Small warehouses and assembly plants move totes between fixed roller stations by hand, all shift long. They need a cargo-handling mobile robot with a roller top. It docks at a station, takes one tote across at the end of its deck, carries it indoors among people and hands it over at the next station.

It works on dry concrete floors with sills, shallow ramps and worn patches. It must see people and obstacles ahead and stop for them, and anyone nearby must be able to stop it. A dead robot must be movable by hand. Staff give orders on the fleet's standard 13.3-inch touch monitor (VESA 75 holes), and the robot talks to the site over Wi-Fi. The battery must come out without lifting the robot.

It is a mid-priced product: cost matters, but less than reliable transfers. Processes and suppliers are open.

| Need | Target or limit |
|---|---|
| Yearly volume | 200 |
| Load | 50 kg in a 400 x 300 mm tote |
| Station roller tops | 570 ± 5 mm above the floor |
| Station roller speed | 0.3 m/s, both ways |
| Plan size over everything | 850 x 550 mm |
| Room to turn on the spot | 1.0 m circle |
| Empty mass, for a two-person lift | 60 kg |
| Travel speed | 1.2 m/s |
| Ramps; sills | 3 %; 5 mm |
| Humps and dips with full drive | ± 8 mm |
| Emergency stop, laden, from full speed | within 0.5 m |
| Knock of a tote on a side guide | 300 N |
| Work per charge, 95 W mean | 8 h |
| Charging dock | two sprung fingers 70 mm apart, 110 mm above the floor, reaching out 50 mm |

## Design

**What the floor and the tote ask for**

I expect about 67 kg empty, so 117 kg laden. Starting at 0.5 m/s² up a 3 % ramp takes 117 × (0.5 + 0.29) = 93 N, plus about 17 N of rolling drag. The hard cases are grip on an uneven floor, a 300 N sideways knock high on a narrow body, and an emergency stop with a loose tote on rollers.

**Turning inside one metre**

Two driven wheels at mid-length let the robot spin about its own middle. The furthest point is then the corner of the rear contact edge, 427 mm out, which gives a circle of 0.85 m. Drive wheels at the rear castors' place, 288 mm back, would swing the front corners 671 mm out and need 1.34 m. The body is 460 x 730 mm with 85 mm corners. The track is 390 mm.

**Keeping the drive wheels on the ground**

Six wheels on a rigid plate would leave the drive wheels hanging over a dip. Springs set for the laden grip of 630 N would carry nearly all of the empty robot's 657 N and unload its castors.

So each side gets a rocker that carries the drive wheel at its front and the rear castor at its tail. The chassis rests on the two rocker pivots and two front castors. The pivots, 90 mm behind the middle, take 288/378 of the chassis weight, and each wheel takes 198/288 of its pivot's share. With the wheels' own weight that is about 55 %, laden or empty. The swing of -3.7 to 3 degrees between rubber buffers follows humps of 12 mm and dips of 10 mm.

The rockers are 28 mm aluminium on flanged bushes and a 16 mm shoulder screw. Two dowels under each pivot fork set the wheel's toe.

**A motor inside each wheel**

A geared motor beside each wheel would compete with the 160 mm wide battery. A direct-drive hub motor stays within the wheel. The ramp start needs 110 N × 0.075 m / 2 = 4.1 N m a wheel, against 6 N m rated and 15 N m peak. At 153 rpm the 150 mm tyre runs at 1.2 m/s.

A fixed, hollow C45 axle carries the stator, and two 6004 bearings carry the rim. Laden, 315 N acts 43 mm from the end of the axle's flats: 13.5 N m on 510 mm³, or 26 MPa. A spring-applied 8 N m brake sits inside each hub. It closes when power goes. A key switch fed from a standby battery lifts both brakes, so a dead robot can be pushed.

**Eight rollers from one motor**

Rollers of 38 mm at 88 mm pitch keep at least four under a 400 mm tote. Their tops are 568 mm high. A drum motor would have to fit a 35 mm bore, so a 42 mm gearmotor hangs under the deck instead.

Driving from one end would put all the work on one belt, which grips about 123 N. The motor's 4 N m peak on a 17.5 mm radius is 229 N. Placed one pitch from both middle rollers, it drives each half of the deck by its own belt, and the two grip 246 N. A tote on one half alone has one belt, whose 123 N still exceeds the rated 2 N m / 17.5 mm = 114 N. All eight elastic belts are then alike: 279 mm long, stretched 2.5 % over a 286 mm path, with no tensioner. Their 70 N a strand has to be confirmed with the belt maker, after running in too.

The motor gives 2 / 0.019 = 105 N at the tote, and 158 rpm gives 0.31 m/s. In an emergency stop the tote pulls with about 100 N. The motor's brake holds 250 N, and the two motor belts slip at about 227 N together, or 113 N with the tote on one half of the deck. That last margin is too thin, so the control board keeps the wheels still while a tote covers only one of the two light barriers. It travels in mid-deck, where it covers both. It must also grip the steel rollers with a friction of 100 / 490 = 0.2, or it slides toward the open front: to be measured, and if it falls short the rollers need a rubber cover.

The guide rails are 304 mm apart for the 300 mm tote. Their tapered ends open to 336 mm, so they catch a tote 18 mm off line.

A 20 x 10 mm bar of 6061 closes the rear end, screwed to the ends of both guide walls. A 50 kg tote that runs into it at 0.31 m/s brings 2.4 J. The rollers go on pushing it with 105 N while the bar bends. Taken in the middle of the 362 mm between the screws, the two make about 860 N and 233 MPa, against some 240. That margin is thin, so the bar and the wall ends that hold it are to be tested with a full tote. Both ends of a wall are drilled for the bar, so one wall fits either side.

**Carrying the deck down to the floor**

The roller shafts tie two folded steel guide walls together. The walls stand on a 6 mm aluminium top deck, four profile posts, a 4 mm middle deck, five more posts and an 8 mm base plate. The upper and lower posts don't line up, because the rockers swing under the rear upper ones, and the floor and ceiling of the lidar's slot reach under the front ones. A tote crossing the front roller puts 490 N × 484 / 352 / 2 = 337 N on each front upper post, and the conveyor another 50 N. Over their offset of 82 mm, in a 100 mm strip of 4 mm plate, that is about 120 MPa, against some 190 for 5052. Screw holes and repeated loading come on top, so fatigue has to be worked out.

The housing stops 0.5 mm below the top deck, so the deck doesn't rest on its edge. Bars bonded inside that edge are screwed to the deck and brace the posts sideways.

**Seeing ahead and stopping**

A lidar on top would look into the tote. It hangs instead in a slot round the front of the base, and the V-shaped back wall leaves it about 250 degrees of view. Its field outputs stop the wheels. Two stop buttons and a rear contact edge work through a safety controller, which drops two contactors and the drivers' enables.

**Making two hundred a year**

That volume doesn't pay for moulds, so the large pieces start as sheet or plate. The base shell is ABS, hot-bent and routed, cemented and painted as one, and lets the Wi-Fi antenna sit inside. The housing and middle deck are 5052, which folds well. The base plate, top deck, rockers and forks are 6061. The guide walls are folded steel, with 2 mm inner faces that take the roller screws. Most wheel and roller pieces are turned.

Motors, brakes, castors, bearings, belts, battery, drivers, sensors and the safety units are bought.

**Leads and the way up**

Motor, encoder and brake leads leave through each 11 mm axle bore and rise in a bow that follows the rocker. They join the battery and light leads at a slit entry plate in the middle deck, which closes round leads with their plugs on. Light-barrier leads run inside the guide walls.

**Building and servicing it**

The base plate takes posts, buffers and front castors. Each rocker is built on the bench with fork and castor and screwed down from below. The base shell drops over, the hub wheels go in from underneath, and then come middle deck, electronics, housing and lidar.

On the conveyor the right wall goes first. A slotted comb holds the belt ends of the shafts while each roller is levered in against its belt, from the middle outward. The left wall then meets shafts already in line. The rear bar goes on once the deck is screwed to its posts.

The battery slides in last through the rear door: six M4 screws, then two M5. The wheel driver is reached through the left cover, and the stop circuit through the rear one.

**Check against the brief**

- Tote and load: met at the front end. About 56 kg of chassis rests ahead of the pivots, so more than 56 × 90 / 218 = 23 kg on the last roller rocks the deck back 3 degrees. Totes therefore cross the front end only, and a fixed bar closes the rear one. A 50 kg tote against the bar has its middle 145 mm back, 55 mm behind the pivots, and 50 × 55 / 90 = 31 of the 56 kg hold it down at rest. The 860 N knock, 460 mm above the pivots, can still rock it back, and that motion is yet to be calculated.
- Transfer height: to be tested. At 568 mm the deck lies up to 7 mm below a high station, and the wear and squash of the wheels add to that step. If totes catch on it, upper posts and housing must grow by 2 mm. Roller speed: met, 0.31 m/s both ways.
- Plan size: met, 770 x 520 mm over contact edge, stop buttons and screw heads. Turning circle: met, 0.85 m.
- Mass: missed, 67 kg estimated against 60. The hub brakes, the battery and the powered deck account for much of it. At least 7 kg must go, of which aluminium guide walls would save about 2.5 kg if they stand the 300 N knock; until then it is lifted without the 7 kg battery, and must be weighed that way, with the new scanner, against the 60 kg.
- Speed: met, 1.2 m/s on the level. Ramp: met, within rated torque.
- Sill: to be tested. I estimate 205 N against 400 N at peak torque, but it needs a friction of about 0.42.
- Humps and dips: met, 12 and 10 mm. With only one drive wheel on a hump, a front castor can lift. The two drive wheels then carry the same load together, but share it unevenly.
- Emergency stop: 2 × 8 / 0.075 = 213 N gives 1.8 m/s² and 0.40 m on the level. Down a 3 % ramp, (213 - 34) / 117 = 1.5 m/s² makes it 0.47 m, before the brakes' closing time. The 0.03 m left is 25 ms, too short for controller and brake, so the computer holds laden runs down the ramps on its site map to 1.0 m/s: 1 / (2 × 1.5) = 0.33 m. To be tested, since on the level the 0.10 m left gives controller and brake only 83 ms, and it also needs a friction of about 0.36. Laden starts, and stops in reverse, are held under 2 m/s² so that the front castors stay down.
- Knock: 300 N at 595 mm is 178 N m. The robot stands on lines 160 mm from its middle, so it resists 184 N m with the tote at the middle, a thin margin. With the tote just aboard at the front that falls to about 170 N m, and empty to 105 N m. Missed for a steady push in both those cases, and at the middle too once the 7 kg are out, with 110 × 9.81 × 0.16 = 173 N m; a tote's short knock is to be tested. Lines 178 / 657 = 0.27 m out, with half a wheel's width beyond them, don't fit a 550 mm width, so each station needs cheeks that steady the guide walls while a tote crosses. The buyer has still to agree to them. The guide walls' own strength under 300 N isn't shown: their bending at the roller screws must be calculated.
- Running time: 25.6 V × 30 Ah / 95 W = 8.1 h. Met with a new pack run flat, with no reserve for ageing; missed once it is worn to 80 %, at 6.5 h. It needs about 30 / 0.8 = 38 Ah, and the added weight must be saved elsewhere.
- Dock: met. The contacts lie 70 mm apart, 110 mm up and 30 mm behind the contact edge's face, within the fingers' 50 mm.
- Monitor: met, 13.3 inch on 75 mm holes. Battery access: met, through the rear door. Hand release: met, with a push of about 17 N on the level, for the half hour that the standby battery lasts. Wi-Fi: fitted, range to be tested.
- Stopping for people: missed until the stop is safety-rated, then to be tested. The lidar's 0.7 m field is longer than the 0.40 m stop, but it sees only one level, under 200 mm from the floor, and a lidar this small has no safety rating. A site that demands rated detection can't use this robot as it stands. A dearer, safety-rated scanner must take over this stop, in a larger slot. One stop button stands on the left side near the front and one on the right near the rear, since with both on the left someone on the right would have to reach round. Both sit 450 mm up, under the 0.6 m that ISO 13850 advises, so stopping by hand isn't shown: it needs a trial with standing staff, or raised buttons.
- Volume: the processes suit 200 a year. Cost: not costed.

**Not yet fit to run among people**

The model that follows still lacks four changes asked for above, and each holds up its release. The safety-rated scanner needs its slot, its fields and the stopping distance worked out afresh. The 7 kg have to be found piece by piece, first in the guide walls under the 300 N knock. The larger battery has to fit its bay. The stations' cheeks need a gap and a lead-in that suit the docking error, and a height that meets the guide walls.

design.py (build123d, millimetres) builds the pieces and their assembly, and ends with product, the parts list, where each made piece names the folder of its shop programs. Its other words: bodies: what moves as one, the first standing still; joins: how the copies of a body hold; joints: a tree, each at 0 in the pose drawn; stops: copies that meet at the end of a range; couples: gears, screws, belts and cables; rolls: how it runs on the floor; cables: drawn only; order: each copy with the way it comes from, and how far; show: about six seconds of the product at work; along: threaded on before the wire is fixed; carries: the load of its use; yearly: how many are made in a year; spec: the ratings, loads, sizes and flows of such a product; drives: what moves each axis; tools: tool points with their payload. Part 1 of 4:

FILE: design.py
"""Roller-top cargo robot. z is up, the front with the lidar slot is -y, the robot's left is +x."""

import math

from build123d import *


# ---- Body
WIDTH, LENGTH, CORNER = 460, 730, 85
GROUND = 30  # lower edge of the skirt
EDGE_R = 4  # on the slot's lips, the shell's rim and the top deck
SIDE, END = WIDTH / 2, LENGTH / 2
SIDE_RUN, END_RUN = END - CORNER, SIDE - CORNER  # half the straight part of a side, of an end

# ---- Screws: clearance holes, head sizes, pitches
CLEAR = {3: 3.4, 4: 4.5, 5: 5.5, 6: 6.6, 8: 9}
PITCH = {3: 0.5, 4: 0.7, 5: 0.8, 6: 1, 8: 1.25, 12: 1.75}
HEX_KEY = {3: 2, 4: 2.5, 5: 3, 6: 4, 8: 5}
BUTTON_HEAD = {3: (5.7, 1.65), 4: (7.6, 2.2), 5: (9.5, 2.75), 6: (10.5, 3.3), 8: (14, 4.4)}  # ISO 7380
CAP_HEAD = {4: (7, 4), 5: (8.5, 5), 6: (10, 6)}  # ISO 4762
SUNK_HEAD = 2.24  # ISO 10642, times d
CLINCH = {4: (5.4, 7.9, 2), 5: (6.4, 8.7, 2), 6: (8.7, 11, 4)}  # shank, body, height
LOCK_NUT = {4: (7, 3.2, 5), 12: (18, 10.8, 14.4)}  # ISO 10511: across flats, hexagon, overall
STANDOFF_D, STANDOFF_HIGH = 4.2, 8
TAPPING_D, TAPPING_PILOT = 2.9, 2.3
LEAD_IN = 0.5
EDGE_BREAK = 0.3  # on the cut edges of sheet and plate that a hand meets
SEAT_GRIP, JOURNAL_PLAY = 0.02, 0.02  # the turning outer rings sit tight (N7), the standing inner rings slide (g6)
PRESS_GRIP, RUBBER_GRIP, GLUE_PLAY = 0.04, 0.3, 0.1
CAP_GRIP, LEAD_SEAL_GRIP = 0.7, 0.9  # all-rubber plugs, squeezed by a little over a tenth of their wall

# ---- Base shell
SKIRT_T, LIP_T = 4, 6
SHELL_TOP = 245
SKIRT_TOP = SHELL_TOP - LIP_T
SLOT_LOW, SLOT_HIGH, SLOT_Y = 138, 200, -146
SLOT_SWEEP, NOSE_R = 27, 60  # the V at the back of the slot
SLOT_LAP = 16  # floor and ceiling run on behind the V
SLOT_APEX = SLOT_Y - (SIDE - SKIRT_T) * math.tan(math.radians(SLOT_SWEEP))
RIM_WIDE, RIM_FROM = 16, 160
RIM_SCREW_R = 76  # from a corner's centre
GRIP_HALF, GRIP_LOW, GRIP_DEEP = 124, 214, 17  # handle recess: half its floor, its sill, its depth; its ends and slopes lie at 45 degrees
GRIP_LAND, BOND_GAP, INSERT_WALL = 2, 0.3, 3
LIGHT_Z, LIGHT_LONG, LIGHT_BAR, LIGHT_HIGH, LIGHT_TIP = 194, 214, 144, 13, 5
LIGHT_WEBS, LIGHT_WEB = (-97, -85, -64, 64, 85, 97), 3  # they part three short panes from each end of the bar
LENS_BACK = 2  # joins the panes behind the webs
INSERT_T, INSERT_FOOT = GRIP_DEEP + INSERT_WALL, (122, 182)
LIGHT_WINDOW = (220, 14)
LIGHT_BOARD, LIGHT_SCREW_Y, LIGHT_PLUG = (244, 22), 116, (34, 0)
SKIRT_SCREW_Z, SKIRT_SCREW_X, SKIRT_SCREW_TURN = 36, 98, 5  # the side screws sit this many degrees into the front corners
DOOR_WAY, DOOR, DOOR_NOTCH = (200, 172), (280, 196), 8  # the opening in the rear wall, level with the base plate, and the door that laps over it
DOOR_SCREWS, DOOR_SCREW_Z, DOOR_BAR = (224, 62), 142, (150, 20, 8)  # a tapped bar is bonded inside each jamb
CHARGE_Z, CHARGE_BOSS, CHARGE_FLANGE = 110, (140, 36), (170, 56, 8)
CHARGE_SCREWS = (156, 36)
CONTACT, CONTACT_X, CONTACT_SCREW, CONTACT_SCREW_PITCH = (56, 26, 4), 35, 30, 30
CONTACT_SLEEVE, CONTACT_FLANGE, CONTACT_PLAY = 8, (12, 3), 0.1  # pad, sleeve and terminal are clamped metal to metal, past the plastic
CONTACT_SLEEVE_LONG = SKIRT_T + CHARGE_FLANGE[2] + CONTACT_PLAY + CONTACT_FLANGE[1]
CHARGE_SOCKET_AT = (60, 182)  # on the door, for a hand charger
CHARGE_DIODE, CHARGE_DIODE_AT, CHARGE_DIODE_SCREWS = (50, 50, 25), (-30, 182), (66, 30)  # inside the door: its fuse comes out with it
BUMPER, BUMPER_Z, BUMPER_RAIL, BUMPER_WALL = (280, 25, 34), 58, 7, 2  # rear contact edge, 22 of overtravel; the dock's sprung fingers reach in above it
BUMPER_SCREW_X, BUMPER_LEAD_HOLE = (-84, -28, 28, 84), 6
LUG_T, LUG_LONG = 0.8, 16
ANTENNA, ANTENNA_AT = (60, 20, 5), (-235, 210)  # inside the right wall, behind the handle

# ---- Frame
BASE_Z, BASE_T, BASE_GAP, LAND_R, LAND_GAP = 32, 8, 1, 20, 0.1  # the skirt bears only on a land at each screw
BASE_TOP = BASE_Z + BASE_T
MID_T, MID_SET_IN = 4, 2
MID_TOP = SHELL_TOP + MID_T
DECK_TOP, DECK_T = 515, 6
DECK_Z = DECK_TOP - DECK_T
POST, POST_CORE, POST_THREAD = 30, 6.8, 22  # 30 x 30 profile with 8 mm slots
POST_SLOT = [(4, 15), (4, 12.8), (8.2, 12.8), (8.2, 10.3), (4, 6)]  # half a slot
LOWER_POSTS = [(-180, -120), (180, -120), (-180, 160), (180, 160), (0, -205)]
UPPER_POSTS = [(x, y) for y in (-176, 176) for x in (-120, 120)]
RISER, RISER_HOLE, RISER_SLIT = (0, 190), 50, 0.3  # cable way in the middle deck; it passes every plug
RISER_RING, RISER_MIDDLE = 34, 5  # twelve ways on a circle, and the battery's minus in the middle
RISER_LEADS = {"plus": 5, "left light": 4, "bumper": 4, "antenna": 3, "right light": 4, "battery data": 4,
               "right motor": 4, "right encoder": 2.5, "right brake": 2, "left brake": 2, "left encoder": 2.5, "left motor": 4}
BRACKET_T = 3

# ---- Castors
CASTOR_X, CASTOR_Y, CASTOR_TRAIL = 115, 288, 22
CASTOR_D, CASTOR_WIDE = 63, 24
CASTOR_HIGH, CASTOR_PLATE, CASTOR_HOLES, CASTOR_SWING = 88, 72, 56, 58
SEAT = (124, CASTOR_HIGH - BASE_TOP, 27, 80, BRACKET_T)  # inside, rise, foot, depth, sheet
SEAT_SCREWS = (160, 52)
FRONT_CASTORS = [(-CASTOR_X, -CASTOR_Y), (CASTOR_X, -CASTOR_Y)]  # fixed to the base plate; the rear pair rides on the rockers

# ---- Hub wheels, along the axle from the middle of the stator
TRACK, TYRE_D, TYRE_WIDE = 390, 150, 44
AXLE_Z = TYRE_D / 2
RIM_D, RIM_BORE, BRAKE_ROOM = 130, 114, 14  # the rim runs on outward round the brake, and the tyre sits on that end
HUB_X = TRACK / 2 - BRAKE_ROOM
HUB_IN, HUB_OUT = -TYRE_WIDE / 2, TYRE_WIDE / 2 + BRAKE_ROOM
HUB_FLANGE_D, HUB_FLANGE_T, HUB_SPIGOT, HUB_BOSS_D, HUB_PLAY = 134, 4, 2, 52, 0.04
HUB_SCREW_CIRCLE, HUB_SCREWS, HUB_THREAD = 122, 6, 10
HUB_SQUARE, HUB_SQUARE_LONG, DISC_PLAY = 48, 11, 0.3  # four flats on the outer cover's boss drive the brake disc
WHEEL_BEARING, WHEEL_BEARING_AT = (20, 42, 12), 8  # 6004
HUB_RELIEF_D, SEAL = 36, (20, 30, 5)
STATOR_D, STATOR_STACK, STATOR_TEETH, STATOR_BORE, STATOR_WEB = 102, 26, 18, 32, (-5, 7)
STATOR_YOKE = 68
ROTOR_GAP, ROTOR_POLES = 0.5, 20
BRAKE, BRAKE_AT = (54, 100, 15), 18  # bore, outside, long; spring-applied, 8 N m
BRAKE_DISC, BRAKE_DISC_AT, BRAKE_GAP = (92, 2.5), 29, 0.1
BRAKE_SCREW_CIRCLE, BRAKE_SCREWS, BRAKE_THREAD = 60, 3, 8
SPACER_BORE, SPACER_SPIGOT, SPACER_PLAY = 49, 2, 0.1  # centred in the stator's yoke and in the brake's bore
KEY, KEY_DEEP = (10, 5), 3  # DIN 6885 A 5 x 5 x 10
KEY_AT = sum(STATOR_WEB) / 2
AXLE_D, AXLE_FROM, AXLE_FLATS, AXLE_BORE, AXLE_BORE_DEEP, AXLE_OUTLET = 20, -66, 15, 11, 71, 9
AXLE_SHOULDER_D, AXLE_COLLAR_D = 25, 36
LEAD_SEAL_LONG, LEAD_SEAL_ROOM = 6, 2  # the squeezed seal swells into this room
LINER_LONG, LINER_WALL = 50, 0.5  # keeps the leads off the steel
AXLE_JOURNAL, AXLE_SEAT = AXLE_D - JOURNAL_PLAY, STATOR_BORE + PRESS_GRIP
WHEEL_FLOAT = 0.2  # along the axle, so that the covers never clamp the bearings
AXLE_STEP, AXLE_TO = WHEEL_BEARING_AT + BRAKE_ROOM - WHEEL_FLOAT, WHEEL_BEARING_AT + BRAKE_ROOM + WHEEL_BEARING[2]
ENCODER_R, ENCODER_EARS, ENCODER_RING_BACK = 26, (-35, 35), 0.5  # 1 mm of air to the read head
LEAD_WINDOW, ENCODER_SOCKET = (32, 10), (6, 3, 6)  # in the stator's web: out to this radius, wide
MOTOR_LEAD, ENCODER_LEAD, BRAKE_LEAD = (2, -1.7, 0.9, 4), (0.3, 2.3, -0.3, 2.5), (3.2, 1.3, 2.6, 2)  # x and y in the axle, z in its outlet, diameter
BRAKE_OUTLET, BRAKE_OUTLET_D = (-BRAKE_SCREW_CIRCLE / 2, BRAKE_LEAD[1]), 4.5  # in the spacer, with a bush

# ---- Suspension
# On each side a rocker carries the drive wheel and the rear castor, and the chassis hangs from its pivot: the wheel keeps its share of any load on any floor.
ROCKER_X, ROCKER_WIDE, PIVOT_Y, PIVOT_Z = 138, 28, 90, 130
ROCKER_NOSE, ROCKER_HEAD_Z, ROCKER_ARM, ROCKER_BOSS = -68, 68, 22, 20  # front end, underside at the axle, height of the arm, metal round the pivot's axis
ROCKER_SLOPE, ROCKER_BLEND, ROCKER_CORNER = 35, 11, 4  # from the boss down to the arm; inner and outer radii
ROCKER_SEAT_T, ROCKER_SEAT_SCREW_Y = 6, 20
ROCKER_SWING = (-3.7, 3)  # degrees from buffer to buffer: the floor under the wheel may stand 12 above the castors or lie 10 below them
REAR_CASTORS, REAR_CASTOR_SWING = [(-ROCKER_X, CASTOR_Y), (ROCKER_X, CASTOR_Y)], 63
CASTORS = FRONT_CASTORS + REAR_CASTORS
PIVOT_D, PIVOT_LONG, PIVOT_HEAD, PIVOT_THREAD, PIVOT_WASHER = 16, 60, (24, 11), (12, 18), (13, 24, 2.5)  # ISO 7379 shoulder screw in H7 holes, ISO 7089
BUSH, BUSH_FLANGE, BUSH_PLAY = (18, 12), (24, 1), 0.04  # ISO 3547 wrapped bush, oversize for its H7 seat; one at each end of the bore takes the wheel's overhang
FORK, FORK_FRONT, FORK_FLOOR, FORK_PLAY = (65, 45, 106), 14, 32, 0.2  # wide, long, high; its front face before the pivot; its slot's floor
FORK_SLOT = ROCKER_WIDE + 2 * BUSH_FLANGE[1] + FORK_PLAY
FORK_Y = PIVOT_Y - FORK_FRONT + FORK[1] / 2
FORK_SCREWS, FORK_THREAD, FORK_DOWEL_X, FORK_DOWEL_DEEP = (42, 26), 14, 24, 5  # the dowels set the wheel's toe
CLAMP, CLAMP_SCREW_Y, CLAMP_THREAD, AXLE_PLAY = (ROCKER_WIDE, 56, 10), 18, 16, 0.1
BUFFER, BUFFER_STUD, BUFFER_Y = (25, 40), 8, (-52, 205)  # under the rocker's nose and under its arm
WHEEL_WELL, AXLE_WELL = (152, 76), (86, 30)  # from this x outward, half its length: wheel and clamp come out downward, with the leads bent up at the axle's end

# ---- Battery: it slides in on the base plate through the rear door
SHEET_T = 1.5
BATTERY, BATTERY_Y, BATTERY_PLAY = (160, 260, 150), -20, 1.5
BATTERY_REAR = BATTERY_Y + BATTERY[1] / 2
BATTERY_EARS, BATTERY_SCREW_Z, BATTERY_HANDLE = (188, 3, 16), 22, (100, 35, 8)  # on its rear face; they pass over the castor wheels
BATTERY_STOP, STOP_SCREW_Y, STOP_THREAD = (12, 60, 30), (-48, -24), 14  # one beside each rear corner; its screws, from its rear end
BATTERY_STOP_X = (BATTERY[0] + BATTERY_STOP[0]) / 2 + BATTERY_PLAY
BATTERY_PAD, PAD_ROOM = (130, 36, 4), 3  # squeezed by a quarter
STRAP, STRAP_Y, STRAP_SCREWS = (BATTERY[0] + 2 * BATTERY_PLAY, BATTERY[2] + PAD_ROOM, 22, 44, SHEET_T), -110, (190, 22)  # the pack's nose runs in under it

# ---- Lidar
LIDAR_Y, LIDAR_LOW, LIDAR_D, LIDAR_TIP_D = -320, 164, 45, 43
LIDAR_BASE, LIDAR_SCREWS, LIDAR_HOLE = (56, 56, 41), (44, 34), 48
LIDAR_PLUG, LIDAR_PLUG_X, LIDAR_PLUG_WINDOW = (15, 45), 9, (38, 20)  # two M12 plugs stand up through the bracket
LIDAR_BRACKET, LIDAR_BRACKET_SCREW_X = (96, 64, 8), 39
LIDAR_WINDOW, FLANGE_NOTCH = (60, 60), (104, 24)  # the lidar lifts out with its bracket
DOWEL, DOWEL_TIGHT, DOWEL_FREE, LIDAR_DOWELS = (4, 10), 3.98, 4.03, [(39, -14), (-39, 14)]
DOWEL_SLOT = (5.5, 4.05)  # the second dowel of a pair sits in a slot along the line to the first, so their distance is free
LIDAR_TOP = MID_TOP

# ---- Housing
HOUSING_GAP = 0.5  # to the top deck, so that the skin's edge takes no load
HOUSING_TOP = DECK_Z - HOUSING_GAP
RIM_BAR, RIM_BAR_Y, RIM_BAR_SCREWS = (250, 20, 8), 135, 170  # bonded inside the top edge and screwed to the deck
SCREEN, SCREEN_Z, DISPLAY = (328, 199), 398, (294, 165)
SCREEN_SCREWS = (358, 70)  # between the two columns, from row to row
SCREEN_DEEP, SCREEN_GAP, VESA, SCREEN_PLUG = 30, 0.5, 75, (-105, -28)
DISPLAY_T, DISPLAY_BED = 2, 1  # the cover glass lies in a foam bed
SCREEN_BRACKET = (SCREEN[0] + 4, SCREEN_DEEP - SHEET_T, 23, 164, SHEET_T)
SCREEN_BRACKET_WINDOW, SCREEN_BRACKET_WINDOW_X = (80, 110), 105
FLANGE_WIDE, FLANGE_SHORT, FLANGE_RELIEF = 36, 12, 2  # ends this short of the corners
HOUSING_SCREW_IN, HOUSING_SCREW_X, HOUSING_SCREW_Y = 28, 110, 240
SERVICE_Z, SERVICE_WINDOW, SERVICE_COVER, SERVICE_SCREWS = 385, (296, 180), (340, 216), (320, 80)
VENT, VENT_PITCH, VENT_ROWS, VENT_Y = (40, 4), 8, 6, 90
FAN, FAN_SCREWS, FAN_GUARD_WIRE = (60, 15), 50, 1.6
PANEL_Z, PANEL_HOLE, PANEL_THREAD = 450, 22.3, 22  # IEC 60947-5-1 22 mm mounting
PANEL_Y, PANEL_LOW = 205, 380  # the switches stand on the left side, clear of station and dock
RIGHT_STOP = (-225, PANEL_Z)  # the second stop button, on the right side toward the rear, clear of the screen's bracket
PANEL_HOLES = {"left stop": (-PANEL_Y, PANEL_Z), "reset": (-PANEL_Y, PANEL_LOW), "main": (PANEL_Y, PANEL_LOW), "release": (-PANEL_Y, 2 * PANEL_LOW - PANEL_Z)}
STOP_PROUD = 30
REAR_WINDOW, REAR_COVER, REAR_SCREWS = (230, 180), (274, 216), (254, 80)  # opens on the DIN rail
CAMERA, CAMERA_UP, CAMERA_GLASS, CAMERA_EARS, CAMERA_SCREW_X = (90, 26, 25), -60, (80, 20), (124, 6), 54  # from the rear cover's middle
BUTTON_DEEP, MAIN_SWITCH = 45, (46, 42)  # behind the panel
SPEAKER, SPEAKER_UP, SPEAKER_SCREWS, SPEAKER_HOLE = (66, 22), 45, 54, 4
SPEAKER_FLANGE = 8
SPEAKER_RINGS = [(8, 6), (16, 12)]  # radius and number of sound holes

# ---- Electronics
TRAY, TRAY_SCREWS = (276, 14, 22, 316, 2), (306, 180)
TRAY_TOP = MID_TOP + TRAY[1] + TRAY[4]
COMPUTER, COMPUTER_AT, COMPUTER_SCREWS = (120, 170, 48), (-70, -52), (80, 184)
WHEEL_DRIVER, WHEEL_DRIVER_AT, WHEEL_DRIVER_SCREWS = (94, 130, 32), (72, -52), (60, 142)  # right behind the service cover
RESERVE, RESERVE_AT, RESERVE_SCREWS = (90, 60, 30), (110, -240), (102, 40)  # lifts the wheel brakes when all else is dead
BOARD, BOARD_T, BOARD_SCREWS, BOARD_HOLE = (116, 90), 1.6, (106, 80), 3.2
CONTROL_AT, POWER_AT = (-65, 100), (65, 100)
BOARD_Z = TRAY_TOP - TRAY[4] + STANDOFF_HIGH
DIN_RAIL, DIN_Y, DIN_SCREW_X = (380, 35, 7.5), 275, 184  # EN 60715 top hat
CONVERTER, SAFETY_CONTROLLER, EDGE_RELAY, ROLLER_DRIVER = (52, 90, 55), (45, 90, 100), (22.5, 90, 100), (35, 90, 60)
ROLLER_FUSE, PRECHARGE, CONTACTOR, END_STOP = (17.5, 90, 60), (35, 90, 60), (36, 80, 70), (9.5, 55, 28)
RAIL_ROW, RAIL_ROW_GAP = [size[0] for size in (END_STOP, CONVERTER, EDGE_RELAY, SAFETY_CONTROLLER, ROLLER_DRIVER, ROLLER_FUSE, PRECHARGE, CONTACTOR, CONTACTOR, CONVERTER, END_STOP)], 0.5
_, CONVERTER_X, EDGE_RELAY_X, SAFETY_CONTROLLER_X, ROLLER_DRIVER_X, ROLLER_FUSE_X, PRECHARGE_X, *CONTACTOR_X, STABILISER_X, END_STOP_X = (
    sum(RAIL_ROW[:k]) + (wide - sum(RAIL_ROW)) / 2 + (k - (len(RAIL_ROW) - 1) / 2) * RAIL_ROW_GAP for k, wide in enumerate(RAIL_ROW))
PLUG, PLUG_HIGH, FOOT_T = (14, 9), 10, 3
# Sockets, from the middle of their unit or board
BATTERY_PLUGS = {"plus": (-55, 120), "minus": (-25, 120), "data": (25, 120), "charge": (55, 120)}  # on its rear face
WHEEL_DRIVER_PLUGS = {"right brake": (-36, 52), "right encoder": (-18, 52), "right motor": (0, 52), "left motor": (18, 52), "left encoder": (36, 52), "left brake": (36, 30),
                      "battery data": (-27, 10), "can": (-9, 10), "power": (27, -10), "enable": (-30, -35), "speed": (-10, -35), "release": (30, -50)}
CHARGE_DIODE_PLUGS = {"battery": (-12, -12), "socket": (12, -12), "dock plus": (12, 12), "dock minus": (-12, 12)}
COMPUTER_PLUGS = {"power": (-50, 72), "screen": (-30, 72), "control": (-10, 72), "antenna": (10, 72), "camera": (30, 72), "lidar": (50, 72)}
RESERVE_PLUGS = {"in": (-25, 15), "out": (20, 15)}
CONVERTER_PLUGS = {"in": (10, -35), "out": (-10, -35)}
STABILISER_PLUGS = {"in": (-10, -35), "fan": (15, -20), "control": (-10, -10), "reserve": (15, 0), "safety": (-10, 35)}
ROLLER_DRIVER_PLUGS = {"power": (-8, 35), "enable": (6, 18), "brake": (-8, 0), "motor": (8, -15), "can": (0, -35)}
ROLLER_FUSE_PLUGS = {"in": (0, 35), "out": (0, -35)}
SAFETY_CONTROLLER_PLUGS = {name: (15 * (k % 3 - 1), 18 * (k // 3 - 2)) for k, name in enumerate((
    "status", "can in", "wheels", "lidar", "field select", "speed", "edge", "release", "can out", "reset", "stop", "rollers", "power", "contactor 1", "contactor 2"))}
EDGE_RELAY_PLUGS = {"edge": (0, -36), "out": (0, 36)}
CONTACTOR_PLUGS = {"in": (0, -30), "coil and mirror": (8, 8), "out": (-8, 30)}
PRECHARGE_PLUGS = {"in": (8, -35), "wheels": (-8, -20), "rollers": (-6, -2)}
POWER_PLUGS = {"battery": (36, 26), "drives": (8, 26), "converter": (-34, 32), "stabiliser": (-16, 32)}
CONTROL_PLUGS = {"power": (50, 10), "computer": (12, -36), "wheels": (41, 36), "rollers": (27, 36), "status": (13, 36), "speaker": (-13, 36), "left light": (-27, 36), "right light": (-41, 36),
                 "front sender": (-51, -21), "front receiver": (-51, -7), "rear sender": (-51, 7), "rear receiver": (-51, 21)}
XT60_PITCH = 7.2

# ---- Conveyor
WALL_X, WALL_THICK, WALL_LONG, WALL_HIGH = 170, 30, 690, 90
WALL_T, WALL_LIPS, WALL_GAP, WALL_END_R = 2, (18, 16), 0.5, 3  # lower and upper lip
WALL_SCREW_X, WALL_SCREW_Y, WALL_CABLE_HOLE, DECK_CABLE_HOLE = 14, (-300, -100, 100, 300), 12, 18
COVER_LOW, COVER_SCREW_Y, COVER_SCREW_Z = 3, (-283, -101, 101, 283), (11, 81)
COVER_LONG = WALL_LONG - 2 * (WALL_T + WALL_GAP)
RAIL_LONG, RAIL_THICK, RAIL_HIGH, RAIL_Z, RAIL_TAPER, RAIL_TIP = 644, 18, 16, 595, 122, 2
RAIL_SCREW_Y, RAIL_UNDER_HEAD, RAIL_COUNTERBORE = (-258, -88, 88, 258), 5, 8
REAR_BAR, REAR_BAR_Z, REAR_BAR_SCREW_X = (384, 20, 10), 590, 181  # across the rear ends of both guide walls: totes cross the front end only
SENSOR, SENSOR_Y, SENSOR_TOP = (18, 12, 12), 189, 597
SENSOR_PLAY, SENSOR_CABLE_HOLE = 0.2, 8
ROLLER_D, ROLLER_Z, ROLLER_PITCH, ROLLERS, ROLLER_ENDS_X = 38, 549, 88, 8, (-167, 166)
ROLLER_Y = [(k - (ROLLERS - 1) / 2) * ROLLER_PITCH for k in range(ROLLERS)]
BELT_X, BELT_R = (146, 158), 17.5  # the two rows of belts, and their effective radius
BELT_FREE = 279  # effective length before fitting; the belts are drawn stretched over the fixed centres
RIBS, RIB_PITCH, RIB_ANGLE, RIB_ROOT, RIB_DEEP = 2, 2.34, 40, 0.5, 2.1  # ISO 9982 PJ grooves
BELT_BACK, BELT_RIB, BELT_LIFT, BELT_CHANNEL = 1.3, 1.6, 0.2, 5.4  # above and below the effective radius; the belt lies under the roller's face
TUBE_WALL, TUBE_FROM, TUBE_TO, TUBE_GRIP = 1.5, -165, 140, 0.06  # grip: the knurled spigots' interference
TUBE_SEAT, TUBE_SEAT_DEEP = 35.3, 12  # both ends are bored
SPIGOT_NOSE = (34.2, 9)  # holds the bearing, and stands free of the tube
HEAD_SPIGOT, CAP_SPIGOT, HEAD_BORE, HEAD_RELIEF_D = 20, 20, 13, 22
ROLLER_BEARING, SHAFT_D, SHAFT_THREAD = (12, 28, 8), 14, 17  # 6001-2RS C3
ROLLER_FLOAT = 0.6  # takes up the sawn tube's length
MOTOR_Z = ROLLER_Z - ROLLER_PITCH * math.cos(math.radians(30))  # one roller pitch from both middle rollers
MOTOR_X, MOTOR_D, MOTOR_LONG, MOTOR_PILOT, MOTOR_SCREW_CIRCLE = 134, 42, 110, 25, 35
MOTOR_SHAFT, MOTOR_FLAT = (8, 28), 3
MOTOR_BRAKE, MOTOR_LEAD_AT = 32, 14  # long; each lead leaves this far from its rear end
MOTOR_BRACKET, MOTOR_BRACKET_SCREWS = (33, 56, 62), (-18, 15)  # foot, wide, high; x and y of its screws
PULLEY_FROM, PULLEY_LONG = 140, 24
PULLEY_SCREW_X = sum(BELT_X) / 2
BELT_SLOT = (56, 8)  # passes an endless belt pressed flat, but no finger
COMB_X = WALL_X - WALL_GAP - WALL_T  # the comb holds the shafts' belt ends at their pitch while the left wall is off
COMB_SLOT, COMB_ABOVE, COMB_MOUTH, COMB_END = 12.2, 7, 4, 16  # slot; teeth above the axes; lead-in; end tooth beyond the last axis
COMB_FOOT, COMB_FOOT_Y, COMB_SCREW_X, COMB_SCREW_Y = 22, (72, 280), 156, (-264, -88, 88, 264)  # two feet, clear of the motor's belts


def grid(a, b):
    """The four corners of a hole pattern a by b."""
    return [(x * a / 2, y * b / 2) for y in (-1, 1) for x in (-1, 1)]


def ring(d, count, start=0):
    """Even places on a circle."""
    return [(d / 2 * math.cos(t), d / 2 * math.sin(t)) for t in (math.radians(start + 360 * k / count) for k in range(count))]


def about(centres, places):
    """A pattern repeated about each centre."""
    return [(x + u, y + v) for x, y in centres for u, v in places]


def columns(span, pitch):
    """Two columns of three screws."""
    return [(x * span / 2, k * pitch) for x in (-1, 1) for k in (-1, 0, 1)]


def chamfered(points):
    """A profile in which a third number on a corner is its chamfer."""
    out = []
    for k, (r, z, *size) in enumerate(points):
        for near in (points[k - 1], points[(k + 1) % len(points)]) if size else ():
            share = size[0] / math.dist((r, z), near[:2])
            out.append((r + (near[0] - r) * share, z + (near[1] - z) * share))
        out += [] if size else [(r, z)]
    return out


# ---- Hole patterns in plan
RISER_LANES = {"minus": (0, 0, RISER_MIDDLE), **{name: (*at, d) for (name, d), at in zip(RISER_LEADS.items(), ring(RISER_RING, len(RISER_LEADS), 15))}}
SEAT_HOLES = about(FRONT_CASTORS, grid(*SEAT_SCREWS))
CASTOR_PLATE_HOLES, ROCKER_SEAT_HOLES = grid(CASTOR_HOLES, CASTOR_HOLES), [(0, -ROCKER_SEAT_SCREW_Y), (0, ROCKER_SEAT_SCREW_Y)]
ROCKERS = [(ROCKER_X, 0), (-ROCKER_X, 0)]
CLAMP_HOLES = [(0, -CLAMP_SCREW_Y), (0, CLAMP_SCREW_Y)]
FORKS, FORK_DOWELS = about(ROCKERS, [(0, FORK_Y)]), [(-FORK_DOWEL_X, 0), (FORK_DOWEL_X, 0)]
FORK_HOLES, FORK_DOWEL_HOLES = about(FORKS, grid(*FORK_SCREWS)), about(FORKS, FORK_DOWELS)
BUFFER_HOLES = about(ROCKERS, [(0, y) for y in BUFFER_Y])
BATTERY_STOPS = [(-BATTERY_STOP_X, BATTERY_REAR), (BATTERY_STOP_X, BATTERY_REAR)]
STOP_HOLES = about(BATTERY_STOPS, [(0, y) for y in STOP_SCREW_Y])
STRAP_HOLES = about([(0, STRAP_Y)], grid(*STRAP_SCREWS))
DOOR_HOLES, DOOR_BAR_HOLES = about([(0, DOOR_SCREW_Z)], columns(*DOOR_SCREWS)), [(k * DOOR_SCREWS[1], 0) for k in (-1, 0, 1)]
WHEEL_DRIVER_HOLES = about([WHEEL_DRIVER_AT], grid(*WHEEL_DRIVER_SCREWS))
RESERVE_HOLES = about([RESERVE_AT], grid(*RESERVE_SCREWS))
COMB_HOLES = [(COMB_SCREW_X, y) for y in COMB_SCREW_Y]
REAR_BAR_HOLES = [(-REAR_BAR_SCREW_X, 0), (REAR_BAR_SCREW_X, 0)]
BRAKE_HOLES = ring(BRAKE_SCREW_CIRCLE, BRAKE_SCREWS)
BUMPER_HOLES = [(x, 0) for x in BUMPER_SCREW_X]
RIM_BAR_IN = SHEET_T + RIM_BAR[1] / 2
SIDE_BARS, END_BARS = grid(2 * (SIDE - RIM_BAR_IN), 2 * RIM_BAR_Y), [(0, y * (END - RIM_BAR_IN)) for y in (-1, 1)]
RIM_BAR_HOLES = [(-RIM_BAR_SCREWS / 2, 0), (RIM_BAR_SCREWS / 2, 0)]
DECK_EDGE_HOLES = about(SIDE_BARS, [hole[::-1] for hole in RIM_BAR_HOLES]) + about(END_BARS, RIM_BAR_HOLES)
SIDE_SCREW_WAYS = [(x * math.cos(math.radians(SKIRT_SCREW_TURN)), -math.sin(math.radians(SKIRT_SCREW_TURN))) for x in (-1, 1)]
SKIRT_HOLES = [((x * SKIRT_SCREW_X, y * END), (0, y)) for y in (-1, 1) for x in (-1, 1)]  # place, outward
SKIRT_HOLES += [((math.copysign(END_RUN, u) + CORNER * u, CORNER * v - SIDE_RUN), (u, v)) for u, v in SIDE_SCREW_WAYS]
RIM_HOLES = grid(*(2 * (run + RIM_SCREW_R * math.cos(math.radians(45))) for run in (END_RUN, SIDE_RUN)))
HOUSING_HOLES = grid(WIDTH - 2 * HOUSING_SCREW_IN, 2 * HOUSING_SCREW_Y) + grid(2 * HOUSING_SCREW_X, LENGTH - 2 * HOUSING_SCREW_IN)
LIDAR_BRACKET_HOLES = [(-LIDAR_BRACKET_SCREW_X, 0), (LIDAR_BRACKET_SCREW_X, 0)]
LIDAR_DOWEL_HOLES = about([(0, LIDAR_Y)], LIDAR_DOWELS)
DIN_HOLES = [(-DIN_SCREW_X, DIN_Y), (DIN_SCREW_X, DIN_Y)]
COMPUTER_HOLES = about([COMPUTER_AT], grid(*COMPUTER_SCREWS))
BOARD_MOUNTS = [(x * BOARD_SCREWS[0] / 2, y * BOARD_SCREWS[1] / 2) for y in (-1, 1) for x in (-1, 0, 1)]
BOARD_HOLES = about([CONTROL_AT, POWER_AT], BOARD_MOUNTS)
WALL_HOLES = [(x * (WALL_X + WALL_SCREW_X), x * y) for x in (1, -1) for y in WALL_SCREW_Y]
COVER_HOLES = [(y, z) for z in COVER_SCREW_Z for y in COVER_SCREW_Y]
WALL_CABLE_WAYS = [(x * (WALL_X + WALL_SCREW_X), 0) for x in (1, -1)]
MOTOR_BRACKET_HOLES = [(MOTOR_X + MOTOR_BRACKET_SCREWS[0], y * MOTOR_BRACKET_SCREWS[1]) for y in (-1, 1)]
CONTACT_HOLES = [(-CONTACT_SCREW_PITCH / 2, 0), (CONTACT_SCREW_PITCH / 2, 0)]
CONTACTS = [(-CONTACT_X, 0), (CONTACT_X, 0)]
FAN_HOLES = grid(FAN_SCREWS, FAN_SCREWS)
SOUND_HOLES = [(0, 0)] + [p for r, count in SPEAKER_RINGS for p in ring(2 * r, count)]
SPEAKER_HOLES, CAMERA_HOLES = grid(SPEAKER_SCREWS, SPEAKER_SCREWS), [(-CAMERA_SCREW_X, 0), (CAMERA_SCREW_X, 0)]
VENTS = [(x * VENT_Y, (k - (VENT_ROWS - 1) / 2) * VENT_PITCH) for x in (-1, 1) for k in range(VENT_ROWS)]

# ---- Half sections of the turned pieces: radius, place along the axis, chamfer
AXLE_OUTSIDE = chamfered([
    (0, AXLE_FROM), (AXLE_JOURNAL / 2, AXLE_FROM, 1), (AXLE_JOURNAL / 2, -WHEEL_BEARING_AT), (AXLE_SHOULDER_D / 2, -WHEEL_BEARING_AT), (AXLE_SHOULDER_D / 2, 1 - WHEEL_BEARING_AT),
    (AXLE_COLLAR_D / 2, 1 - WHEEL_BEARING_AT, 0.3), (AXLE_COLLAR_D / 2, STATOR_WEB[0]), (AXLE_SEAT / 2, STATOR_WEB[0]), (AXLE_SEAT / 2, STATOR_WEB[1], LEAD_IN),
    (AXLE_SHOULDER_D / 2, STATOR_WEB[1]), (AXLE_SHOULDER_D / 2, AXLE_STEP), (AXLE_JOURNAL / 2, AXLE_STEP), (AXLE_JOURNAL / 2, AXLE_TO, 1), (0, AXLE_TO)])
HUB_BOSS_END, HUB_SEAT_D = WHEEL_BEARING_AT - TYRE_WIDE / 2, WHEEL_BEARING[1] - SEAT_GRIP
HUB_COVER_OUTSIDE = chamfered([
    (0, HUB_BOSS_END), (HUB_BOSS_D / 2, HUB_BOSS_END, LEAD_IN), (HUB_BOSS_D / 2, -HUB_SPIGOT), ((RIM_BORE - HUB_PLAY) / 2, -HUB_SPIGOT, LEAD_IN), ((RIM_BORE - HUB_PLAY) / 2, 0),
    (HUB_FLANGE_D / 2, 0), (HUB_FLANGE_D / 2, HUB_FLANGE_T, LEAD_IN), (0, HUB_FLANGE_T)])
HUB_COVER_INSIDE = chamfered([
    (HUB_BOSS_D / 2, HUB_BOSS_END), (HUB_SEAT_D / 2, HUB_BOSS_END, LEAD_IN), (HUB_SEAT_D / 2, -HUB_SPIGOT), (HUB_RELIEF_D / 2, -HUB_SPIGOT),
    (HUB_RELIEF_D / 2, HUB_FLANGE_T - SEAL[2]), (SEAL[1] / 2, HUB_FLANGE_T - SEAL[2]), (SEAL[1] / 2, HUB_FLANGE_T, LEAD_IN), (HUB_BOSS_D / 2, HUB_FLANGE_T)])[1:-1]
SPACER_D, SPACER_PILOT = STATOR_YOKE - SPACER_PLAY, BRAKE[0] - SPACER_PLAY
SPACER_OUTSIDE = chamfered([
    (0, STATOR_WEB[1]), (SPACER_D / 2, STATOR_WEB[1], LEAD_IN), (SPACER_D / 2, BRAKE_AT), (SPACER_PILOT / 2, BRAKE_AT), (SPACER_PILOT / 2, BRAKE_AT + SPACER_SPIGOT, LEAD_IN), (0, BRAKE_AT + SPACER_SPIGOT)])
CONTACT_SLEEVE_OUTSIDE = chamfered([
    (0, 0), (CONTACT_FLANGE[0] / 2, 0), (CONTACT_FLANGE[0] / 2, CONTACT_FLANGE[1]), (CONTACT_SLEEVE / 2, CONTACT_FLANGE[1]), (CONTACT_SLEEVE / 2, CONTACT_SLEEVE_LONG, 0.3), (0, CONTACT_SLEEVE_LONG)])
SHAFT_SHOULDERS, SHAFT_JOURNAL = (TUBE_FROM + CAP_SPIGOT + ROLLER_FLOAT, TUBE_TO - HEAD_SPIGOT), ROLLER_BEARING[0] - JOURNAL_PLAY
SHAFT_OUTSIDE = chamfered([
    (0, -WALL_X), (SHAFT_JOURNAL / 2, -WALL_X, LEAD_IN), (SHAFT_JOURNAL / 2, SHAFT_SHOULDERS[0]), (SHAFT_D / 2, SHAFT_SHOULDERS[0]),
    (SHAFT_D / 2, SHAFT_SHOULDERS[1]), (SHAFT_JOURNAL / 2, SHAFT_SHOULDERS[1]), (SHAFT_JOURNAL / 2, WALL_X, LEAD_IN), (0, WALL_X)])


def roller_end_outside(spigot, beyond):
    """z = 0 is the end of the tube: the spigot lies below it."""
    r, nose, land = (TUBE_SEAT + TUBE_GRIP) / 2, SPIGOT_NOSE[0] / 2, SPIGOT_NOSE[1] - spigot
    return chamfered([(0, -spigot), (nose, -spigot, LEAD_IN), (nose, land), (r, land + 1), (r, 0), (ROLLER_D / 2, 0), (ROLLER_D / 2, beyond, 1), (0, beyond)])


def roller_end_inside(spigot, beyond):
    """The bearing seat opens into the tube; its shoulder touches the outer ring only."""
    d, wide = ROLLER_BEARING[1] - SEAT_GRIP, ROLLER_BEARING[2]
    return chamfered([(ROLLER_D / 2, -spigot), (d / 2, -spigot, LEAD_IN), (d / 2, wide - spigot), (HEAD_RELIEF_D / 2, wide - spigot),
                      (HEAD_RELIEF_D / 2, wide + 1 - spigot), (HEAD_BORE / 2, wide + 1 - spigot), (HEAD_BORE / 2, beyond)])[1:]


def rib_flanks(low, high):
    """Radius and place of the four corners of each V, between two radii."""
    half = lambda r: RIB_ROOT / 2 + (r - BELT_R + RIB_DEEP) * math.tan(math.radians(RIB_ANGLE / 2))
    return [(r, z + side * half(r)) for z in RIB_PLACES for r, side in ((high, -1), (low, -1), (low, 1), (high, 1))]


RIB_PLACES = [(k - (RIBS - 1) / 2) * RIB_PITCH for k in range(RIBS)]
ROLLER_CAP, ROLLER_HEAD = (CAP_SPIGOT, TUBE_FROM - ROLLER_ENDS_X[0]), (HEAD_SPIGOT, ROLLER_ENDS_X[1] - TUBE_TO)


# ======== Sketches and features that several pieces share

BELOW, ABOVE = (Align.CENTER, Align.CENTER, Align.MAX), (Align.CENTER, Align.CENTER, Align.MIN)
REAR = Plane((0, END, 0), x_dir=(-1, 0, 0), z_dir=(0, 1, 0))
LEFT = Plane((SIDE, 0, 0), x_dir=(0, 1, 0), z_dir=(1, 0, 0))
RIGHT = Plane((-SIDE, 0, 0), x_dir=(0, -1, 0), z_dir=(-1, 0, 0))


def facing(origin, way):
    """A place whose z points that way."""
    return Plane(origin, z_dir=way).location


def outline(points, plane=Plane.XY):
    with BuildSketch(plane) as sketch:
        Polygon(*points, align=None)
    return sketch.sketch


def mirrored(half):
    """A whole outline from its right half."""
    return [*half, *[(-x, y) for x, y in reversed(half)]]


def plan(set_in=0):
    """The body's outline from above."""
    with BuildSketch() as sketch:
        RectangleRounded(WIDTH - 2 * set_in, LENGTH - 2 * set_in, CORNER - set_in)
    return sketch.sketch


def turned(points):
    return outline(points, Plane.XZ)


def bored(points):
    """The room inside a bore's profile."""
    return turned([(0, points[0][1]), *points, (0, points[-1][1])])


def tube_section(bore, d, low, high, edge=LEAD_IN):
    return turned(chamfered([(bore / 2, low, edge), (d / 2, low, edge), (d / 2, high, edge), (bore / 2, high, edge)]))


def through(places, d):
    """Holes right through, at places in plan or on planes."""
    with Locations(*places):
        Hole(d / 2)


def drilled(places, d, deep, mode=Mode.SUBTRACT):
    """Holes of a set depth below each place."""
    with Locations(*places):
        Cylinder(d / 2, deep, align=BELOW, mode=mode)


def tapped(places, d, deep):
    """Blind threads: the tap drill runs three pitches on."""
    drilled(places, d, deep)
    drilled(places, d - PITCH[d], deep + 3 * PITCH[d])


def countersunk(places, d, deep):
    """Clearance holes for ISO 10642 heads."""
    drilled(places, CLEAR[d], deep)
    with Locations(*places):
        Cone(CLEAR[d] / 2, SUNK_HEAD * d / 2, (SUNK_HEAD * d - CLEAR[d]) / 2, align=BELOW, mode=Mode.SUBTRACT)


def level(places, z):
    return [(x, y, z) for x, y in places]


def beneath(places, z):
    return [facing((x, y, z), (0, 0, -1)) for x, y in places]


def on(plane, places, z=0):
    """Places on a wall, about a height z."""
    return [plane.location * Pos(u, z + v) for u, v in places]


def dowel_slot(pair):
    """At the second of two dowels, along the line between them."""
    (x, y), (u, v) = pair
    with BuildSketch() as sketch:
        with Locations((u, v)):
            SlotOverall(*DOWEL_SLOT, rotation=math.degrees(math.atan2(v - y, u - x)))
    return sketch.sketch


def hat_section(inside, rise, foot, depth, t):
    """A strip folded to a hat, its feet on z = 0; the inner bend radius is one thickness."""
    a, toe = inside / 2, inside / 2 + t + foot
    with BuildSketch(Plane.XZ) as sketch:
        Polygon((-a, rise), (a, rise), (a, 0), (toe, 0), (toe, t), (a + t, t), (a + t, rise + t), (-a - t, rise + t), (-a - t, t), (-toe, t), (-toe, 0), (-a, 0), align=None)
        for radius, corners in ((t, [(a, rise), (a + t, t)]), (2 * t, [(a, 0), (a + t, rise + t)])):
            fillet([v for v in sketch.vertices() if any(math.dist((abs(v.X), v.Y), c) < 0.01 for c in corners)], radius)
    return sketch.sketch


def plugs(places, z):
    """Keyed plugs in their sockets, standing on a unit."""
    with Locations(*level(places.values(), z)):
        Box(*PLUG, PLUG_HIGH, align=ABOVE)
        with Locations((0, PLUG[1] / 2)):
            Box(4, 3, PLUG_HIGH - 3, align=ABOVE)


# ======== Base shell: ABS, cemented, filled and painted as one


def grip_notch():
    """The right half of the skirt's notch for a side insert."""
    low = GRIP_LOW - GRIP_LAND
    return [(GRIP_HALF + GRIP_LAND / 2, low), (GRIP_HALF + GRIP_LAND / 2 + SKIRT_TOP - low, SKIRT_TOP)]


def light_shape(grow=0):
    """A bar that tapers to both tips."""
    a, bar, tip, high = (size / 2 + grow for size in (LIGHT_LONG, LIGHT_BAR, LIGHT_TIP, LIGHT_HIGH))
    return outline(mirrored([(bar, -high), (a, -tip), (a, tip), (bar, high)]))


def light_panes(grow=0):
    with BuildSketch() as sketch:
        add(light_shape(grow))
        with Locations(*[(x, 0) for x in LIGHT_WEBS]):
            Rectangle(LIGHT_WEB + BOND_GAP - 2 * grow, 2 * LIGHT_HIGH, mode=Mode.SUBTRACT)
    return sketch.sketch


def door_way():
    with BuildSketch() as sketch:
        with Locations((0, BASE_TOP)):
            RectangleRounded(*DOOR_WAY, 10, align=(Align.CENTER, Align.MIN))
    return sketch.sketch


def make_skirt():
    with BuildPart() as skirt:
        with BuildSketch(Plane.XY.offset(GROUND)):
            add(plan())
            add(plan(SKIRT_T), mode=Mode.SUBTRACT)
        extrude(amount=SKIRT_TOP - GROUND)
        with Locations((0, SLOT_Y, SLOT_LOW - LIP_T)):  # lidar slot
            Box(WIDTH, END, SLOT_HIGH - SLOT_LOW + 2 * LIP_T, align=(Align.CENTER, Align.MAX, Align.MIN), mode=Mode.SUBTRACT)
        with BuildSketch(LEFT, RIGHT):  # handle notch and light windows
            Polygon(*mirrored(grip_notch()), align=None)
            with Locations((0, LIGHT_Z)):
                add(light_panes(BOND_GAP / 2))
        extrude(amount=-SKIRT_T, mode=Mode.SUBTRACT)
        with BuildSketch(REAR):
            add(door_way())
        extrude(amount=-SKIRT_T, mode=Mode.SUBTRACT)
        drilled(on(REAR, DOOR_HOLES), CLEAR[4], SKIRT_T)
        drilled([facing((*at, SKIRT_SCREW_Z), (*way, 0)) for at, way in SKIRT_HOLES], CLEAR[3], SKIRT_T + 1)
    return skirt.part


def make_battery_door():
    """Carries the charging gear and the contact edge. y is the height above the floor."""
    with BuildPart() as door:
        with BuildSketch():
            with Locations((0, GROUND)):
                RectangleRounded(*DOOR, 10, align=(Align.CENTER, Align.MIN))
            with Locations((-SKIRT_SCREW_X, GROUND), (SKIRT_SCREW_X, GROUND)):  # they pass the heads of the skirt's screws
                SlotCenterToCenter(2 * (SKIRT_SCREW_Z - GROUND), DOOR_NOTCH, rotation=90, mode=Mode.SUBTRACT)
            with Locations((0, CHARGE_Z)):
                RectangleRounded(CHARGE_BOSS[0] + 1, CHARGE_BOSS[1] + 1, 6.5, mode=Mode.SUBTRACT)
        extrude(amount=SKIRT_T)
        through(DOOR_HOLES + about([(0, CHARGE_Z)], grid(*CHARGE_SCREWS)) + about([(0, BUMPER_Z)], BUMPER_HOLES) + about([CHARGE_DIODE_AT], grid(*CHARGE_DIODE_SCREWS)), CLEAR[4])
        through([(0, BUMPER_Z)], BUMPER_LEAD_HOLE)
        through([CHARGE_SOCKET_AT], PANEL_HOLE)
    return door.part


def make_door_bar():
    with BuildPart() as bar:
        Box(*DOOR_BAR, align=BELOW)
        through(DOOR_BAR_HOLES, 4)
    return bar.part


def slot_plate():
    """Floor or ceiling of the slot: the front of the plan, back to a V behind the slot wall."""
    apex = SLOT_APEX + SLOT_LAP
    x = (SLOT_Y - apex) / math.tan(math.radians(SLOT_SWEEP))
    with BuildSketch() as sketch:
        Polygon((-WIDTH, -LENGTH), (WIDTH, -LENGTH), (WIDTH, SLOT_Y), (x, SLOT_Y), (0, apex), (-x, SLOT_Y), (-WIDTH, SLOT_Y), align=None)
        fillet([v for v in sketch.vertices() if abs(v.X) < 0.01], NOSE_R - SLOT_LAP)
        add(plan(), mode=Mode.INTERSECT)
    return sketch.sketch

def outer_edges(part, z):
    """The edges at that height which follow the body's outline."""
    rim = plan().wires()[0].moved(Pos(0, 0, z))
    return [e for e in part.edges() if rim.distance_to(e @ 0.5) < 0.01 and abs((e % 0.5).Z) < 0.01]


def make_slot_floor():
    with BuildPart() as floor:
        extrude(slot_plate(), LIP_T)
        fillet(outer_edges(floor.part, LIP_T), EDGE_R)
    return floor.part


def make_slot_ceiling():
    with BuildPart() as ceiling:
        extrude(slot_plate(), LIP_T)
        fillet(outer_edges(ceiling.part, 0), EDGE_R)
        through([(0, LIDAR_Y)], LIDAR_HOLE)
    return ceiling.part


def make_slot_wall():
    x, sweep = SIDE - SKIRT_T, math.radians(SLOT_SWEEP)
    back = (x - SKIRT_T * math.sin(sweep), SLOT_Y + SKIRT_T * math.cos(sweep))
    with BuildPart() as wall:
        with BuildSketch() as sketch:
            Polygon((0, SLOT_APEX), (x, SLOT_Y), back, (0, SLOT_APEX + SKIRT_T / math.cos(sweep)), (-back[0], back[1]), (-x, SLOT_Y), align=None)
            for radius in (NOSE_R - SKIRT_T, NOSE_R):
                fillet(sketch.vertices().filter_by(lambda v: abs(v.X) < 0.01).sort_by(Axis.Y)[-1], radius)
        extrude(amount=SLOT_HIGH - SLOT_LOW)
    return wall.part


def make_shell_rim():
    with BuildPart() as rim:
        with BuildSketch():
            add(plan())
            add(plan(RIM_WIDE), mode=Mode.SUBTRACT)
            with Locations((0, RIM_FROM)):
                Rectangle(2 * WIDTH, LENGTH, align=(Align.CENTER, Align.MIN), mode=Mode.INTERSECT)
        extrude(amount=LIP_T)
        fillet(outer_edges(rim.part, LIP_T), EDGE_R)
        through(RIM_HOLES[2:], TAPPING_PILOT)
    return rim.part


def insert_face():
    """What fills the skirt's notch and the gap between the rims."""
    (a, low), (b, _) = grip_notch()
    end, ledge = RIM_FROM - BOND_GAP, SKIRT_TOP + BOND_GAP
    return mirrored([(a - BOND_GAP / 2, low + BOND_GAP), (b - BOND_GAP / 2, ledge), (end, ledge), (end, SHELL_TOP - BOND_GAP)])


def insert_back():
    end = RIM_FROM - BOND_GAP
    return mirrored([INSERT_FOOT, (end, SKIRT_TOP - LIP_T), (end, SHELL_TOP - BOND_GAP)])


def recess(deep, top=SHELL_TOP + 1):
    """The handle recess's outline at that depth."""
    half, sill = GRIP_HALF - deep * math.tan(math.radians(22.5)), GRIP_LOW + deep
    return mirrored([(half, sill), (half + top - sill, top)])


def make_side_insert():
    """Handle recess and light shaft. Its face lies on z = 0; y is the height above the floor."""
    with BuildPart() as insert:
        extrude(outline(insert_face()), -SKIRT_T)
        extrude(outline(insert_back(), Plane.XY.offset(-SKIRT_T)), SKIRT_T - INSERT_T)
        loft([outline(recess(deep), Plane.XY.offset(-deep)) for deep in (0, GRIP_DEEP)], ruled=True, mode=Mode.SUBTRACT)
        with BuildSketch():
            with Locations((0, LIGHT_Z)):
                RectangleRounded(*LIGHT_WINDOW, 5.5)
        extrude(amount=-INSERT_T, mode=Mode.SUBTRACT)
        drilled(beneath([(-LIGHT_SCREW_Y, LIGHT_Z), (LIGHT_SCREW_Y, LIGHT_Z)], -INSERT_T), TAPPING_PILOT, 10)
    return insert.part


def make_light_lens():
    with BuildPart() as lens:
        extrude(light_shape(), -LENS_BACK)
        extrude(light_panes(), SKIRT_T)
    return lens.part


def make_light_board():
    with BuildPart() as board:
        Box(*LIGHT_BOARD, BOARD_T, align=ABOVE)
        through([(-LIGHT_SCREW_Y, 0), (LIGHT_SCREW_Y, 0)], BOARD_HOLE)
    return board.part


def make_charge_block():
    """Insulator for the dock's contacts. z = 0 is the door's inner face."""
    with BuildPart() as block:
        with BuildSketch():
            RectangleRounded(*CHARGE_FLANGE[:2], 6)
        extrude(amount=-CHARGE_FLANGE[2])
        with BuildSketch():
            RectangleRounded(*CHARGE_BOSS, 6)
        extrude(amount=SKIRT_T)
        through(grid(*CHARGE_SCREWS), 4)
        through(about(CONTACTS, CONTACT_HOLES), CONTACT_SLEEVE + CONTACT_PLAY)
    return block.part


def make_charge_contact():
    with BuildPart() as contact:
        with BuildSketch():
            RectangleRounded(*CONTACT[:2], 4)
        extrude(amount=CONTACT[2])
        countersunk(level(CONTACT_HOLES, CONTACT[2]), 4, CONTACT[2])
    return contact.part


def make_contact_sleeve():
    with BuildPart() as sleeve:
        revolve(turned(CONTACT_SLEEVE_OUTSIDE), Axis.Z)
        through([(0, 0)], CLEAR[4])
    return sleeve.part


# ======== Frame


def base_outline():
    with BuildSketch() as sketch:
        with Locations(*[at for at, _ in SKIRT_HOLES]):
            Circle(LAND_R)
        add(plan(SKIRT_T + LAND_GAP), mode=Mode.INTERSECT)
        add(plan(SKIRT_T + BASE_GAP))
        for x, half in (WHEEL_WELL, AXLE_WELL):
            with Locations((x + SIDE / 2, 0), (-x - SIDE / 2, 0)):
                RectangleRounded(SIDE, 2 * half, 5, mode=Mode.SUBTRACT)
        for castors, swing in ((FRONT_CASTORS, CASTOR_SWING), (REAR_CASTORS, REAR_CASTOR_SWING)):
            with Locations(*castors):
                Circle(swing, mode=Mode.SUBTRACT)
    return sketch.sketch


def base_edge_holes():
    """Place and outward direction of the threads for the skirt's screws."""
    back = SKIRT_T + LAND_GAP
    return [((x - u * back, y - v * back, SKIRT_SCREW_Z - BASE_Z), (u, v, 0)) for (x, y), (u, v) in SKIRT_HOLES]


def make_base_plate():
    with BuildPart() as plate:
        extrude(base_outline(), BASE_T)
        chamfer(plate.edges().filter_by(Plane.XY).filter_by(lambda e: e.length > BASE_GAP), EDGE_BREAK)  # all but the steps of the lands
        countersunk(beneath(LOWER_POSTS, 0), 8, BASE_T)
        countersunk(beneath(STOP_HOLES, 0), 5, BASE_T)
        through(FORK_HOLES, CLEAR[6])
        through(FORK_DOWEL_HOLES, DOWEL_TIGHT)
        for d, places in ((6, SEAT_HOLES + BUFFER_HOLES), (5, STRAP_HOLES)):  # these threads lie open underneath
            through(places, d)
            chamfer(plate.edges(Select.LAST).group_by(Axis.Z)[0], EDGE_BREAK)
        tapped([facing(*hole) for hole in base_edge_holes()], 3, 10)
    return plate.part


def post_outline():
    side = [*POST_SLOT, *[(-x, y) for x, y in reversed(POST_SLOT)], (1 - POST / 2, POST / 2), (-POST / 2, POST / 2 - 1)]
    return [p for x_to, y_to in (((1, 0), (0, 1)), ((0, 1), (-1, 0)), ((-1, 0), (0, -1)), ((0, -1), (1, 0))) for p in [(x * x_to[0] + y * y_to[0], x * x_to[1] + y * y_to[1]) for x, y in side]]


def post(long):
    with BuildPart() as piece:
        extrude(outline(post_outline()), long)
        through([(0, 0)], POST_CORE)
        drilled([Pos(0, 0, long), *beneath([(0, 0)], 0)], 8, POST_THREAD)
    return piece.part


def make_lower_post():
    return post(SHELL_TOP - BASE_TOP)


def make_upper_post():
    return post(DECK_Z - MID_TOP)


def middle_outline():
    x, half = SIDE - GRIP_DEEP, recess(GRIP_DEEP, SHELL_TOP)[1][0]
    with BuildSketch() as sketch:
        add(plan(MID_SET_IN))
        for s in (-1, 1):  # finger room at the handles
            Polygon(*[(s * u, s * v) for u, v in ((x, half), (x, -half), (SIDE, -half - GRIP_DEEP), (SIDE, half + GRIP_DEEP))], align=None, mode=Mode.SUBTRACT)
        with Locations(RISER):
            Circle(RISER_HOLE / 2, mode=Mode.SUBTRACT)
        with Locations(*LOWER_POSTS, *UPPER_POSTS):
            Circle(CLEAR[8] / 2, mode=Mode.SUBTRACT)
        with Locations((0, LIDAR_Y)):
            RectangleRounded(*LIDAR_WINDOW, 4, mode=Mode.SUBTRACT)
    return sketch.sketch


def make_middle_deck():
    with BuildPart() as deck:
        extrude(middle_outline(), MID_T)
        through(HOUSING_HOLES, CLINCH[5][0])
        through(RIM_HOLES, CLEAR[3])
        through(grid(*TRAY_SCREWS) + DIN_HOLES + RESERVE_HOLES + about([(0, LIDAR_Y)], LIDAR_BRACKET_HOLES), 4)
        through(LIDAR_DOWEL_HOLES[:1], DOWEL_FREE)
        extrude(dowel_slot(LIDAR_DOWEL_HOLES), MID_T, mode=Mode.SUBTRACT)
    return deck.part


def lidar_bracket_outline():
    with BuildSketch() as sketch:
        RectangleRounded(*LIDAR_BRACKET[:2], 5)
        SlotOverall(*LIDAR_PLUG_WINDOW, mode=Mode.SUBTRACT)
    return sketch.sketch


def make_lidar_bracket():
    with BuildPart() as bracket:
        extrude(lidar_bracket_outline(), LIDAR_BRACKET[2])
        countersunk(level(grid(*LIDAR_SCREWS), LIDAR_BRACKET[2]), 3, LIDAR_BRACKET[2])
        through(LIDAR_BRACKET_HOLES, CLEAR[4])
        through(LIDAR_DOWELS, DOWEL_TIGHT)
    return bracket.part


def make_castor_seat():
    with BuildPart() as seat:
        extrude(hat_section(*SEAT), SEAT[3] / 2, both=True)
        through(grid(*SEAT_SCREWS), CLEAR[6])
        through(CASTOR_PLATE_HOLES, CLINCH[6][0])
    return seat.part


def make_battery_stop():
    """Guides the pack, and takes one of its ears on the face y = 0."""
    with BuildPart() as stop:
        Box(*BATTERY_STOP, align=(Align.CENTER, Align.MAX, Align.MIN))
        tapped(beneath([(0, y) for y in STOP_SCREW_Y], 0), 5, STOP_THREAD)
        tapped([facing((0, 0, BATTERY_SCREW_Z), (0, 1, 0))], 5, STOP_THREAD)
    return stop.part
